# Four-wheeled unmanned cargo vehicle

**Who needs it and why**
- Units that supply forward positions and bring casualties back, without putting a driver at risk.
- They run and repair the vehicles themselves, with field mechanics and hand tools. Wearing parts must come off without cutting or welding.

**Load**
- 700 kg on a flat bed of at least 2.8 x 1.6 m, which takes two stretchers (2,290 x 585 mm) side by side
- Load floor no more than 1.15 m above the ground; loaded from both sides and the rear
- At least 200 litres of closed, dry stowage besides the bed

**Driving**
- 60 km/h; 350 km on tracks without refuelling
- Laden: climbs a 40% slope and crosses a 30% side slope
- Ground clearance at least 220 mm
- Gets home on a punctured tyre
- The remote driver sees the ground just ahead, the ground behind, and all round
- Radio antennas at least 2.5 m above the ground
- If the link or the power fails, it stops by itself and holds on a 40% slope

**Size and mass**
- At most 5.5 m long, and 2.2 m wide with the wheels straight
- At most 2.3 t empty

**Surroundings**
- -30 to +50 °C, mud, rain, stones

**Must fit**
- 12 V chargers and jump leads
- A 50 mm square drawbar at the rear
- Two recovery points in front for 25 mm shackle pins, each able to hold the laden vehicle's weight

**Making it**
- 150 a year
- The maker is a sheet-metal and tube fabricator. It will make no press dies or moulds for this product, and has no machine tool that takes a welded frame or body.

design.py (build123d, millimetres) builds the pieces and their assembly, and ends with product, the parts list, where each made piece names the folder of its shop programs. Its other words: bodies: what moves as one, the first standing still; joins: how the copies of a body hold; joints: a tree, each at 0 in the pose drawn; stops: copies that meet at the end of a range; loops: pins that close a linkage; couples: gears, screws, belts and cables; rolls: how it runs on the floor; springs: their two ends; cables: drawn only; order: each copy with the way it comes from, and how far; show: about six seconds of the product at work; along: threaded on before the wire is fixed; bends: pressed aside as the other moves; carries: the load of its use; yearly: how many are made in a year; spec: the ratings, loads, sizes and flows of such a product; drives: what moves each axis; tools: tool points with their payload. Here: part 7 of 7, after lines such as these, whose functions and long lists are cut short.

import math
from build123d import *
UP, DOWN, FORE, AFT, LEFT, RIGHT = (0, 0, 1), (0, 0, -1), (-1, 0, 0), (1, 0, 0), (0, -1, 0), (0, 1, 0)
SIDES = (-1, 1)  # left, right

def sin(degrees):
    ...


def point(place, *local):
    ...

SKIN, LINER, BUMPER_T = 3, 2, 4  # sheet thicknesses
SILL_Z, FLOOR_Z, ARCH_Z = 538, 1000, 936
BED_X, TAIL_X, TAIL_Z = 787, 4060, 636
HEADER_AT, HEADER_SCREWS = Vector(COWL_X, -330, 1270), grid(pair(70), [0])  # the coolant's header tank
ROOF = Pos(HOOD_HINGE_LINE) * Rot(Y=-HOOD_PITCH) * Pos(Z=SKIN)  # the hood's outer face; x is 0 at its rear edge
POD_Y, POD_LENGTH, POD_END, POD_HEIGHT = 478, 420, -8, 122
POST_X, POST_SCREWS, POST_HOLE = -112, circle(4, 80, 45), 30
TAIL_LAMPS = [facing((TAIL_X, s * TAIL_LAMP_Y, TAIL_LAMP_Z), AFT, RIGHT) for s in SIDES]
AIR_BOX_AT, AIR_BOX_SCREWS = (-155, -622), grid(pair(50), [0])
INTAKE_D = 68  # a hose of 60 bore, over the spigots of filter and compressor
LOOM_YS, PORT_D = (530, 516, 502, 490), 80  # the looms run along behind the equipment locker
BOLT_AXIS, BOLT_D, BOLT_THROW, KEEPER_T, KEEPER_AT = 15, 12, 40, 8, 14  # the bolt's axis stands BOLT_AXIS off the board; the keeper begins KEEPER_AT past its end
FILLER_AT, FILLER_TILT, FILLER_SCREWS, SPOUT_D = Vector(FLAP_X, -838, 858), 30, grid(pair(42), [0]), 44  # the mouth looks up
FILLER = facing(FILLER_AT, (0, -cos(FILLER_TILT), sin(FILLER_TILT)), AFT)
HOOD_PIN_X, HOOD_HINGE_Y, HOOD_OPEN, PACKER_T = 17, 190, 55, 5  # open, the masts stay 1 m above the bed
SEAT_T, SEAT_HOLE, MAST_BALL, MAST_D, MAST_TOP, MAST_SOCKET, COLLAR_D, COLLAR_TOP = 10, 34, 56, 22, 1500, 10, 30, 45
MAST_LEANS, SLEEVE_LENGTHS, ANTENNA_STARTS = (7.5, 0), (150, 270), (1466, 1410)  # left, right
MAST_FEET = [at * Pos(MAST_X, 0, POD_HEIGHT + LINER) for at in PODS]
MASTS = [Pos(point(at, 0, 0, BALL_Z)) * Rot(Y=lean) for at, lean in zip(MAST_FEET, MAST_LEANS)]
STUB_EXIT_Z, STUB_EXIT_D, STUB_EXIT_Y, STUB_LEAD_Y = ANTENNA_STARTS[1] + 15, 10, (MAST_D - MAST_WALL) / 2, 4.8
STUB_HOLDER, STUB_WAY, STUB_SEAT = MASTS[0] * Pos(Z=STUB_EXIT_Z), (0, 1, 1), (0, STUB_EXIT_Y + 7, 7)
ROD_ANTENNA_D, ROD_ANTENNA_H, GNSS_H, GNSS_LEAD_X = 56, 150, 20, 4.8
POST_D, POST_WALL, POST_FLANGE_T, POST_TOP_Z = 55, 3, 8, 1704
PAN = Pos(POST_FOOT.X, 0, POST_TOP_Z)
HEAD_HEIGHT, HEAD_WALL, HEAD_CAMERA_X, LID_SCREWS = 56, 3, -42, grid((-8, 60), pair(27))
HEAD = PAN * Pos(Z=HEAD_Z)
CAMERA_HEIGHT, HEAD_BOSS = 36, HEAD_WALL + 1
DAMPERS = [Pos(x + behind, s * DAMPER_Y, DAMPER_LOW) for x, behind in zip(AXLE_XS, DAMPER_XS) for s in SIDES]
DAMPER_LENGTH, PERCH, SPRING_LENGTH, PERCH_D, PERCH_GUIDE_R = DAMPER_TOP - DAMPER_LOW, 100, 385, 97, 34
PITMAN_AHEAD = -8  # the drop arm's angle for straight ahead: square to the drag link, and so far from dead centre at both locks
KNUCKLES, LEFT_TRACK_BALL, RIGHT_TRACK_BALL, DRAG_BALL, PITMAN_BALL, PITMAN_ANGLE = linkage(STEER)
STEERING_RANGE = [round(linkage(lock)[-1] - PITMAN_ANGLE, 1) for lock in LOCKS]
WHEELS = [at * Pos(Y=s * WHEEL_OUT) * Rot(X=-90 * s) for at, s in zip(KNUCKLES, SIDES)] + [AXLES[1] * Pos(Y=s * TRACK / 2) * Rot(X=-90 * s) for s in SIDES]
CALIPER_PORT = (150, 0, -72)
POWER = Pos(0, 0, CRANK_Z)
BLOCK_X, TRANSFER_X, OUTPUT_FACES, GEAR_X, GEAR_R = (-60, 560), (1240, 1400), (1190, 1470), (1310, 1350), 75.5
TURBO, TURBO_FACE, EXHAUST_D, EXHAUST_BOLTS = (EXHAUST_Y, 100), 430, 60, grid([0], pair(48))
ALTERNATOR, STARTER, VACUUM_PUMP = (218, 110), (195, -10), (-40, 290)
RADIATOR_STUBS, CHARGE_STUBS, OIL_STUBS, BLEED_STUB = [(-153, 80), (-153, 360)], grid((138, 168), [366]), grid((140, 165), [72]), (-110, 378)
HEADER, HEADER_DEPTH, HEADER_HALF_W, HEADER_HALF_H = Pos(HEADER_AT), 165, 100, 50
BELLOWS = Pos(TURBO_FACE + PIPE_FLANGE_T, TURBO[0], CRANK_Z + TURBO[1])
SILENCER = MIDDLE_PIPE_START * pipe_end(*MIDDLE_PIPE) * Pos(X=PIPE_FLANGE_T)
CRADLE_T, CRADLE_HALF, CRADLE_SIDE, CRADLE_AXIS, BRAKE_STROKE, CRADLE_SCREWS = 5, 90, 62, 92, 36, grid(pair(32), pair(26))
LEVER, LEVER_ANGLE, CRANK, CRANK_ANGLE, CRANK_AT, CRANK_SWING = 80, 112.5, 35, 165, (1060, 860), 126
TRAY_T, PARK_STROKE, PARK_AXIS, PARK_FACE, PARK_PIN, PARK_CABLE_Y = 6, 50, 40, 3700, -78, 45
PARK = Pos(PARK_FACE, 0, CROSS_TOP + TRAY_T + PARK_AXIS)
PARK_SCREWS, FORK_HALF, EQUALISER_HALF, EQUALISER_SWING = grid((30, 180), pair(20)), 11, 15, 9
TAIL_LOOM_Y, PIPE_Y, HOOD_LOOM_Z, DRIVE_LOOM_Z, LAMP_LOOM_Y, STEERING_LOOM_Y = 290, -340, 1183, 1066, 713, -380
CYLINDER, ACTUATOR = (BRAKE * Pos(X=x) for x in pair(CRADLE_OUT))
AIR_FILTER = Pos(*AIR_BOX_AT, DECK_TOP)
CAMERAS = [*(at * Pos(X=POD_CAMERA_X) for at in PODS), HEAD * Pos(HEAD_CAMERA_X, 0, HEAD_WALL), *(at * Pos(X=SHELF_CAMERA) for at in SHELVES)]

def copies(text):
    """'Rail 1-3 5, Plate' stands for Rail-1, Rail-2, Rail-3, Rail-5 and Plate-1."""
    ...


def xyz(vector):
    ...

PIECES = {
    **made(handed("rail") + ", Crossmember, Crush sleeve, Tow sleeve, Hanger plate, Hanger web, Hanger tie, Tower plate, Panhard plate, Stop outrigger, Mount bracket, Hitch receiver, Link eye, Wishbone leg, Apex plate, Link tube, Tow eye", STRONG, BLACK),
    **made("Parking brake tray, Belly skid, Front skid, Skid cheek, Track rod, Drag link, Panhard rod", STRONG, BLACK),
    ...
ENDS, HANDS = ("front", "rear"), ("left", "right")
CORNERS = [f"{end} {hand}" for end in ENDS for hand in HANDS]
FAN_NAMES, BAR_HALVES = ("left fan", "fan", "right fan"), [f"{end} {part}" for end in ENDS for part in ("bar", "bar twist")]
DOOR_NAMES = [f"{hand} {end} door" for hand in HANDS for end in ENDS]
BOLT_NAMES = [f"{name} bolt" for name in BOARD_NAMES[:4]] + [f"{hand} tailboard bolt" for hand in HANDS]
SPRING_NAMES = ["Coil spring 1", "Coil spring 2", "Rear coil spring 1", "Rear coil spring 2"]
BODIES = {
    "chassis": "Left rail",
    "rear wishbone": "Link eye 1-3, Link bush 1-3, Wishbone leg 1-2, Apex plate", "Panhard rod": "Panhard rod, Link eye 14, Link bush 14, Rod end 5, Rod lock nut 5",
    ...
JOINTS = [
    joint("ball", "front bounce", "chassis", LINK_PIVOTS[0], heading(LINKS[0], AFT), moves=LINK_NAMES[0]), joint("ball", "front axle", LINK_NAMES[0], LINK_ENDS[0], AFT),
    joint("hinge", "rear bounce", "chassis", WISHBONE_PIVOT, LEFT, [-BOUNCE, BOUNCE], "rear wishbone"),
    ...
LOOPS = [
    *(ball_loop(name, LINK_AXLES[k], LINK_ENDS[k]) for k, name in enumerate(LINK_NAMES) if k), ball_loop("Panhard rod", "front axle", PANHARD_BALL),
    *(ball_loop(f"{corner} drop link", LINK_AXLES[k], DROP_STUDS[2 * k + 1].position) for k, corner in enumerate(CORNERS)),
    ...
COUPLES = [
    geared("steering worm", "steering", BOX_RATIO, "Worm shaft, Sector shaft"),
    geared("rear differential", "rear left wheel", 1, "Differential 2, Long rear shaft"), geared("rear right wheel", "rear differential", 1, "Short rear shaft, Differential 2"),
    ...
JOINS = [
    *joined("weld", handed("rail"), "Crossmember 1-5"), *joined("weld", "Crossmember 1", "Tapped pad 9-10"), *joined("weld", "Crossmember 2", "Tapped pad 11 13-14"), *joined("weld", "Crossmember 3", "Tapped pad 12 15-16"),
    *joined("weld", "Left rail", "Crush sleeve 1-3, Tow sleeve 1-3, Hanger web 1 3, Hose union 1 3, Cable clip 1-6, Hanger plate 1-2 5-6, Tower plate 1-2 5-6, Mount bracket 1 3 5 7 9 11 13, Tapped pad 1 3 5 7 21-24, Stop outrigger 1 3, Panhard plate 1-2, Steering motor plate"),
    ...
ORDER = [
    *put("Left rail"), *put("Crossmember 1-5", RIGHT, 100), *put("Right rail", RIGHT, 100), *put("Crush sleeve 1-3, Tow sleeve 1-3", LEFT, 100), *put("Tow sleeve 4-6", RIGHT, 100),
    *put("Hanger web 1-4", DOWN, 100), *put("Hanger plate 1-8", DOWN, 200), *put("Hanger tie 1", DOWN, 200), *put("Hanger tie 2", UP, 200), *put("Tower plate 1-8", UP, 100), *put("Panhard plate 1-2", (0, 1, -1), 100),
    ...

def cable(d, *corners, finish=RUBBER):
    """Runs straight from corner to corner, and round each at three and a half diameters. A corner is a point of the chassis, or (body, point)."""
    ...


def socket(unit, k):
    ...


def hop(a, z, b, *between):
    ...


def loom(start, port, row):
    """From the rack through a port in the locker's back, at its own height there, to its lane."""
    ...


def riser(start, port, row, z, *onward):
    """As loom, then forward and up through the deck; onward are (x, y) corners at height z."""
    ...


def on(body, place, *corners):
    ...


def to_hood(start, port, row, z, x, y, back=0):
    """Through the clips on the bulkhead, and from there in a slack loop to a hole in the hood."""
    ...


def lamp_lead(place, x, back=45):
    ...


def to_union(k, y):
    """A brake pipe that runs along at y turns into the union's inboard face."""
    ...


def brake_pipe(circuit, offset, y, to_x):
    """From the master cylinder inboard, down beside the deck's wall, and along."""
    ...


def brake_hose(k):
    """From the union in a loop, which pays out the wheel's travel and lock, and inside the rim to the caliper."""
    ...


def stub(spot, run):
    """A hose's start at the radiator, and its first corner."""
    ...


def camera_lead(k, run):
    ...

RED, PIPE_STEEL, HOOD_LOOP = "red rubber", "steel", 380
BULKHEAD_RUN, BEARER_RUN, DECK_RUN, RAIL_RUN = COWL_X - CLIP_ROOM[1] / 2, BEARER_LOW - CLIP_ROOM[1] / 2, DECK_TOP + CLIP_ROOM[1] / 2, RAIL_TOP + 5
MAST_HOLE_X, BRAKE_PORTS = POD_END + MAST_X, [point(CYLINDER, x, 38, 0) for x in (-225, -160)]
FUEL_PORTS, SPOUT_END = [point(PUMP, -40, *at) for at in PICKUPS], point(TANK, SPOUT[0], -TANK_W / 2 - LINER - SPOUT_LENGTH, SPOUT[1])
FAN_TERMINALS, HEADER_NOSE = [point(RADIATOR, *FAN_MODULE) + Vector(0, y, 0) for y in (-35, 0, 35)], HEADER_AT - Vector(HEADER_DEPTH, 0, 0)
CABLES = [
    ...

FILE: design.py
    cable(10, FAN_TERMINALS[0], FAN_TERMINALS[0] + Vector(200, 0, 0), point(POWER, 0, ALTERNATOR[0] + 25, 260), point(POWER, 0, ALTERNATOR[0] + 25, ALTERNATOR[1] + 60), finish=RED),
    cable(10, FAN_TERMINALS[1], FAN_TERMINALS[1] + Vector(200, 0, 0), point(POWER, 120, 290, 290), point(POWER, 120, 205, 290)),
    cable(5, *riser(socket("computer", 9), 1, -21, 1026, (None, 345)), (-200, 345, 1026), (-300, 390, 1100), (-480, 380, 1160), (-645, 30, 1145), (-695, 0, 1080), *camera_lead(3, 21)),
    cable(5, *loom(socket("computer", 10), 3, -24), (1450, LOOM_YS[3], 826), (1540, LOOM_YS[3], 860), (1620, TAIL_LOOM_Y - 16, BEARER_RUN - 5), (3880, TAIL_LOOM_Y - 16, BEARER_RUN - 5), *camera_lead(4, 60)),
    cable(5, FUEL_PORTS[2], (1500, FUEL_PORTS[2].Y, FUEL_PORTS[2].Z), (1440, 50, 930), (800, 50, 930), (700, 130, 1020), (560, 150, 995), (500, 150, 995)),
    cable(4, *loom(socket("fuse box", 4), 0, -19), (960, LOOM_YS[0], 800), (1580, LOOM_YS[0], 800), (1660, TAIL_LOOM_Y + 10, BEARER_RUN), (3900, TAIL_LOOM_Y + 10, BEARER_RUN), (3960, 620, 880), *lamp_lead(TAIL_LAMPS[1], 2.5, 60)),
    cable(4, *lamp_lead(TAIL_LAMPS[1], -2.5)[::-1], (4010, 600, 850), (4010, -600, 850), *lamp_lead(TAIL_LAMPS[0], 0)),

    *(cable(6, *to_hood(socket("radio", 1 + k), 2, 3 + 7 * k, -9 - 7 * k, MAST_HOLE_X, s * POD_Y), *on("hood", MAST_FEET[k], (0, 0, -60)), *on(f"{HANDS[k]} mast", MASTS[k], (0, 0, -30), (0, 0, MAST_TOP)))
      for k, s in enumerate(SIDES)),
    cable(3, *to_hood(socket("computer", 11), 1, 27, -12, MAST_HOLE_X + 6, POD_Y, 6.5), *on("hood", MAST_FEET[1], (GNSS_LEAD_X, 0, -60)),
          *on("right mast", MASTS[1], (GNSS_LEAD_X, 0, -30), (GNSS_LEAD_X, 0, ANTENNA_STARTS[1] + ROD_ANTENNA_H))),
    *(cable(5, *to_hood(socket("computer", 1 + k), 1, 7 * k - 7, 17.5 - 6 * k, MAST_HOLE_X - 12, s * POD_Y), *on("hood", ROOF, (MAST_HOLE_X - 12, s * POD_Y, CAMERA_HEIGHT - 8)),
            *on("hood", CAMERAS[k], (24, 0, CAMERA_HEIGHT - 8))) for k, s in enumerate(SIDES)),
    cable(4, *to_hood(socket("computer", 3), 1, 7, 6, POST_X, 0), *on("hood", ROOF, (POST_X, 0, POST_FLANGE_T)), *on("hood", PAN, (-1.5, 0, -120)),
          *on("camera pan", HEAD, (-1.5, 0, HEAD_WALL + CAMERA_HEIGHT - 8)), *on("camera pan", CAMERAS[2], (24, 0, CAMERA_HEIGHT - 8))),
    cable(4, *to_hood(socket("computer", 4), 1, 14, 1, POST_X, -9), *on("hood", ROOF, (POST_X, -9, POST_FLANGE_T)), *on("hood", PAN, (0, -12, -120), (0, -12, -70))),
    cable(3, *to_hood(socket("computer", 8), 1, 21, -3.5, MAST_HOLE_X + 3, 5 - POD_Y), *on("hood", MAST_FEET[0], (0, STUB_LEAD_Y, -60)),
          *on("left mast", MASTS[0], (0, STUB_LEAD_Y, -30)), *on("left mast", STUB_HOLDER, (0, STUB_LEAD_Y, STUB_LEAD_Y - STUB_EXIT_Y), STUB_SEAT)),

    # Coolant, with its fill and bleed hoses; charge cooler water; gearbox oil; intake air; filler; fuel feed and return; booster vacuum
    cable(32, *stub(RADIATOR_STUBS[1], 110), (-190, 40, 1090), (BLOCK_X[0] - 25, 40, 1090)),
    cable(32, *stub(RADIATOR_STUBS[0], 80), (-250, -20, 965), (BLOCK_X[0] - 60, -20, 965)),
    cable(19, HEADER_AT + Vector(-120, 60, -HEADER_HALF_H), HEADER_AT + Vector(-120, 60, -170), (700, -80, 1010), (BLOCK_X[1], -80, 1010)),
    cable(8, *stub(BLEED_STUB, 60), (-100, -130, 1200), (200, -180, 1260), HEADER_NOSE + Vector(-150, 30, 25), HEADER_NOSE + Vector(0, 30, 25)),
    cable(8, point(POWER, 380, 175, 375), (380, 175, 1275), HEADER_NOSE + Vector(-100, 70, 25), HEADER_NOSE + Vector(0, 70, 25)),
    *(cable(19, *stub(spot, 150), (-150, y, 1135), (250, y, 1135)) for spot, y in zip(CHARGE_STUBS, (150, 195))),
    *(cable(10, *stub(spot, 60), (-370, y, 660), (x, y, 660), (x, 135, 660)) for spot, x, y in zip(OIL_STUBS, (790, 830), (175, 190))),
    cable(INTAKE_D, point(AIR_FILTER, 0, 150, 85), point(AIR_FILTER, 0, TURBO[0] - AIR_BOX_AT[1], 85), point(POWER, 125, *TURBO), point(POWER, 210, *TURBO)),
    cable(SPOUT_D + 8, point(FILLER, 0, 0, -45), point(FILLER, 0, 0, (SPOUT_END.Z - FILLER_AT.Z) / sin(FILLER_TILT)), SPOUT_END + Vector(0, -300, 0), SPOUT_END),
    *(cable(10, at, (1500, at.Y, at.Z), (1440, y, 915), (780, y, 915), (700, y - 30, 995), (BLOCK_X[1], y - 30, 995)) for at, y in zip(FUEL_PORTS, (112, 96))),
    cable(12, *hop(point(CYLINDER, -50, 0, 88), 1245, point(POWER, BLOCK_X[1] + 10, VACUUM_PUMP[0], VACUUM_PUMP[1] + 40))),
    # Two brake circuits, front and rear: 3/16 inch pipes, then hoses. Two sheathed parking brake cables
    cable(4.8, *brake_pipe(0, 3.5, -300, 150), *to_union(0, -300), finish=PIPE_STEEL),
    cable(4.8, *brake_pipe(0, -3.5, -288, -135), (-135, 292, RAIL_RUN), *to_union(1, 292), finish=PIPE_STEEL),
    *(cable(4.8, *brake_pipe(1, s * 3.5, -289 + s * 3.5, 240), (320, PIPE_Y + 10 + s * 4, RAIL_RUN), (2620, PIPE_Y + 10 + s * 4, RAIL_RUN), (2680, -292 + s * 4, RAIL_RUN), *to_union(k, -292 + s * 4), finish=PIPE_STEEL)
      for k, s in enumerate(SIDES, 2)),
    *(cable(10, *brake_hose(k)) for k in range(4)),
    *(cable(8, *on("equaliser", PARK, (PARK_PIN - EQUALISER_HALF, s * PARK_CABLE_Y, 0)), point(PARK, -300, s * PARK_CABLE_Y, 0), (3380, s * 260, 805), (3380, s * 440, 805), (3370, s * 450, 520),
            *on("rear axle", WHEELS[k], (CALIPER_PORT[0] + 20, s * 10, -240), (CALIPER_PORT[0], s * 10, -130), (CALIPER_PORT[0], s * 10, CALIPER_PORT[2]))) for k, s in enumerate(SIDES, 2)),
]

LEVEL = dict.fromkeys(("front left damper rod", "front right damper rod", "rear bounce", "rear axle.turn"), 0)
SHOW = [
    {"light": True, "move": {**LEVEL, "steering": round(PITMAN_AHEAD - PITMAN_ANGLE), "selector": CRANK_SWING, "camera pan": 100, **dict.fromkeys(FAN_NAMES, 720)}, "seconds": 1},
    {"move": {**LEVEL, "rear left wheel": 240, "camera pan": -100, **dict.fromkeys(FAN_NAMES, 2160)}, "seconds": 1.5},
    {"move": {**LEVEL, "rear left wheel": 330, "steering": STEERING_RANGE[1], "camera pan": 0, **dict.fromkeys(FAN_NAMES, 2880)}, "seconds": 1},
    {"move": {**LEVEL, "brake": BRAKE_STROKE, "parking brake": PARK_STROKE, "selector": 0, **dict.fromkeys(BOLT_NAMES, BOLT_THROW), **{f"{name} latch": 90 for name in DOOR_NAMES[:2]}}, "seconds": 0.7},
    {"move": {**LEVEL, "brake": 0, "tailboard": 170, **dict.fromkeys(DOOR_NAMES[:2], 100), **{f"{hand} draw latch": 60 for hand in HANDS}}, "seconds": 1.2},
    {"move": {**LEVEL, "left short board": 170, "hood": HOOD_OPEN}, "seconds": 1},
]

product = {
    "name": "Uncrewed 4x4 cargo carrier",
    "yearly": 150,
    "pieces": PIECES,
    "bodies": {name: copies(text) for name, text in BODIES.items()},
    "joins": JOINS,
    "joints": JOINTS,
    "loops": LOOPS,
    "couples": COUPLES,
    "stops": [{"joint": "steering", "at": angle, "between": copies(f"{hand} knuckle, Front axle housing")} for angle, hand in zip(STEERING_RANGE, ("Left", "Right"))]
    + [{"joint": "hood", "at": HOOD_OPEN, "between": copies(f"Gas strut rod {k}, Gas strut tube {k}")} for k in (1, 2)],
    "bends": [copies(f"Buffer {n}, Tailboard skin") for n in (5, 6)],
    "springs": [{"copy": copies(SPRING_NAMES[k])[0], "from": [f"{corner} damper", xyz(point(DAMPERS[k], 0, 0, PERCH))],
                 "to": [f"{corner} damper rod", xyz(point(DAMPERS[k], 0, 0, PERCH + SPRING_LENGTH))]} for k, corner in enumerate(CORNERS)],
    "rolls": {"along": xyz(FORE), "wheels": [[f"{corner} wheel", f"Tyre-{k + 1}"] for k, corner in enumerate(CORNERS)], "driven_by": "rear left wheel"},
    "drives": [
        {"joint": "rear left wheel", "by": copies("Engine, Crankshaft"), "rated": 5400, "peak": 6000, "speed": 2330},
        {"joint": "steering", "by": copies("Steering motor, Steering motor shaft"), "rated": 890, "peak": 1300, "speed": 30},
        {"joint": "brake", "by": copies("Brake actuator, Brake actuator rod"), "rated": 2000, "peak": 3000, "speed": 120},
        {"joint": "parking brake", "by": copies("Parking actuator, Parking actuator rod"), "rated": 2500, "peak": 3500, "speed": 18, "brake": True},
        {"joint": "selector", "by": copies("Selector motor, Selector motor shaft"), "rated": 12, "peak": 30, "speed": 180, "brake": True},
        {"joint": "camera pan", "by": copies("Pan servo, Pan output"), "rated": 0.8, "peak": 2, "speed": 120},
        *({"joint": name, "by": copies(f"Radiator, Cooling fan {k + 1}"), "rated": 1.1, "peak": 2, "speed": 16500} for k, name in enumerate(FAN_NAMES)),
    ],
    "tools": [{"on": "Middle floor plate-1", "at": [(BED_X + TAIL_X) / 2, 0, FLOOR_Z + SKIN], "payload_kg": 700}],
    "cables": CABLES,
    "order": ORDER,
    "show": SHOW,
    "carries": [{"on": copies("Floor plate 1-2, Middle floor plate"), "newtons": 6870}],
    "spec": {"grams": 2020000, "volts": 12, "use": "vehicle, outdoor", "celsius": [-30, 50],
             "flows": [{"of": "exhaust gas", "bar": 0.2, "in": xyz(point(BELLOWS, 10, 0, 0)), "out": xyz(point(SILENCER, 642, 0, -161)), "bore": 50}]},
}
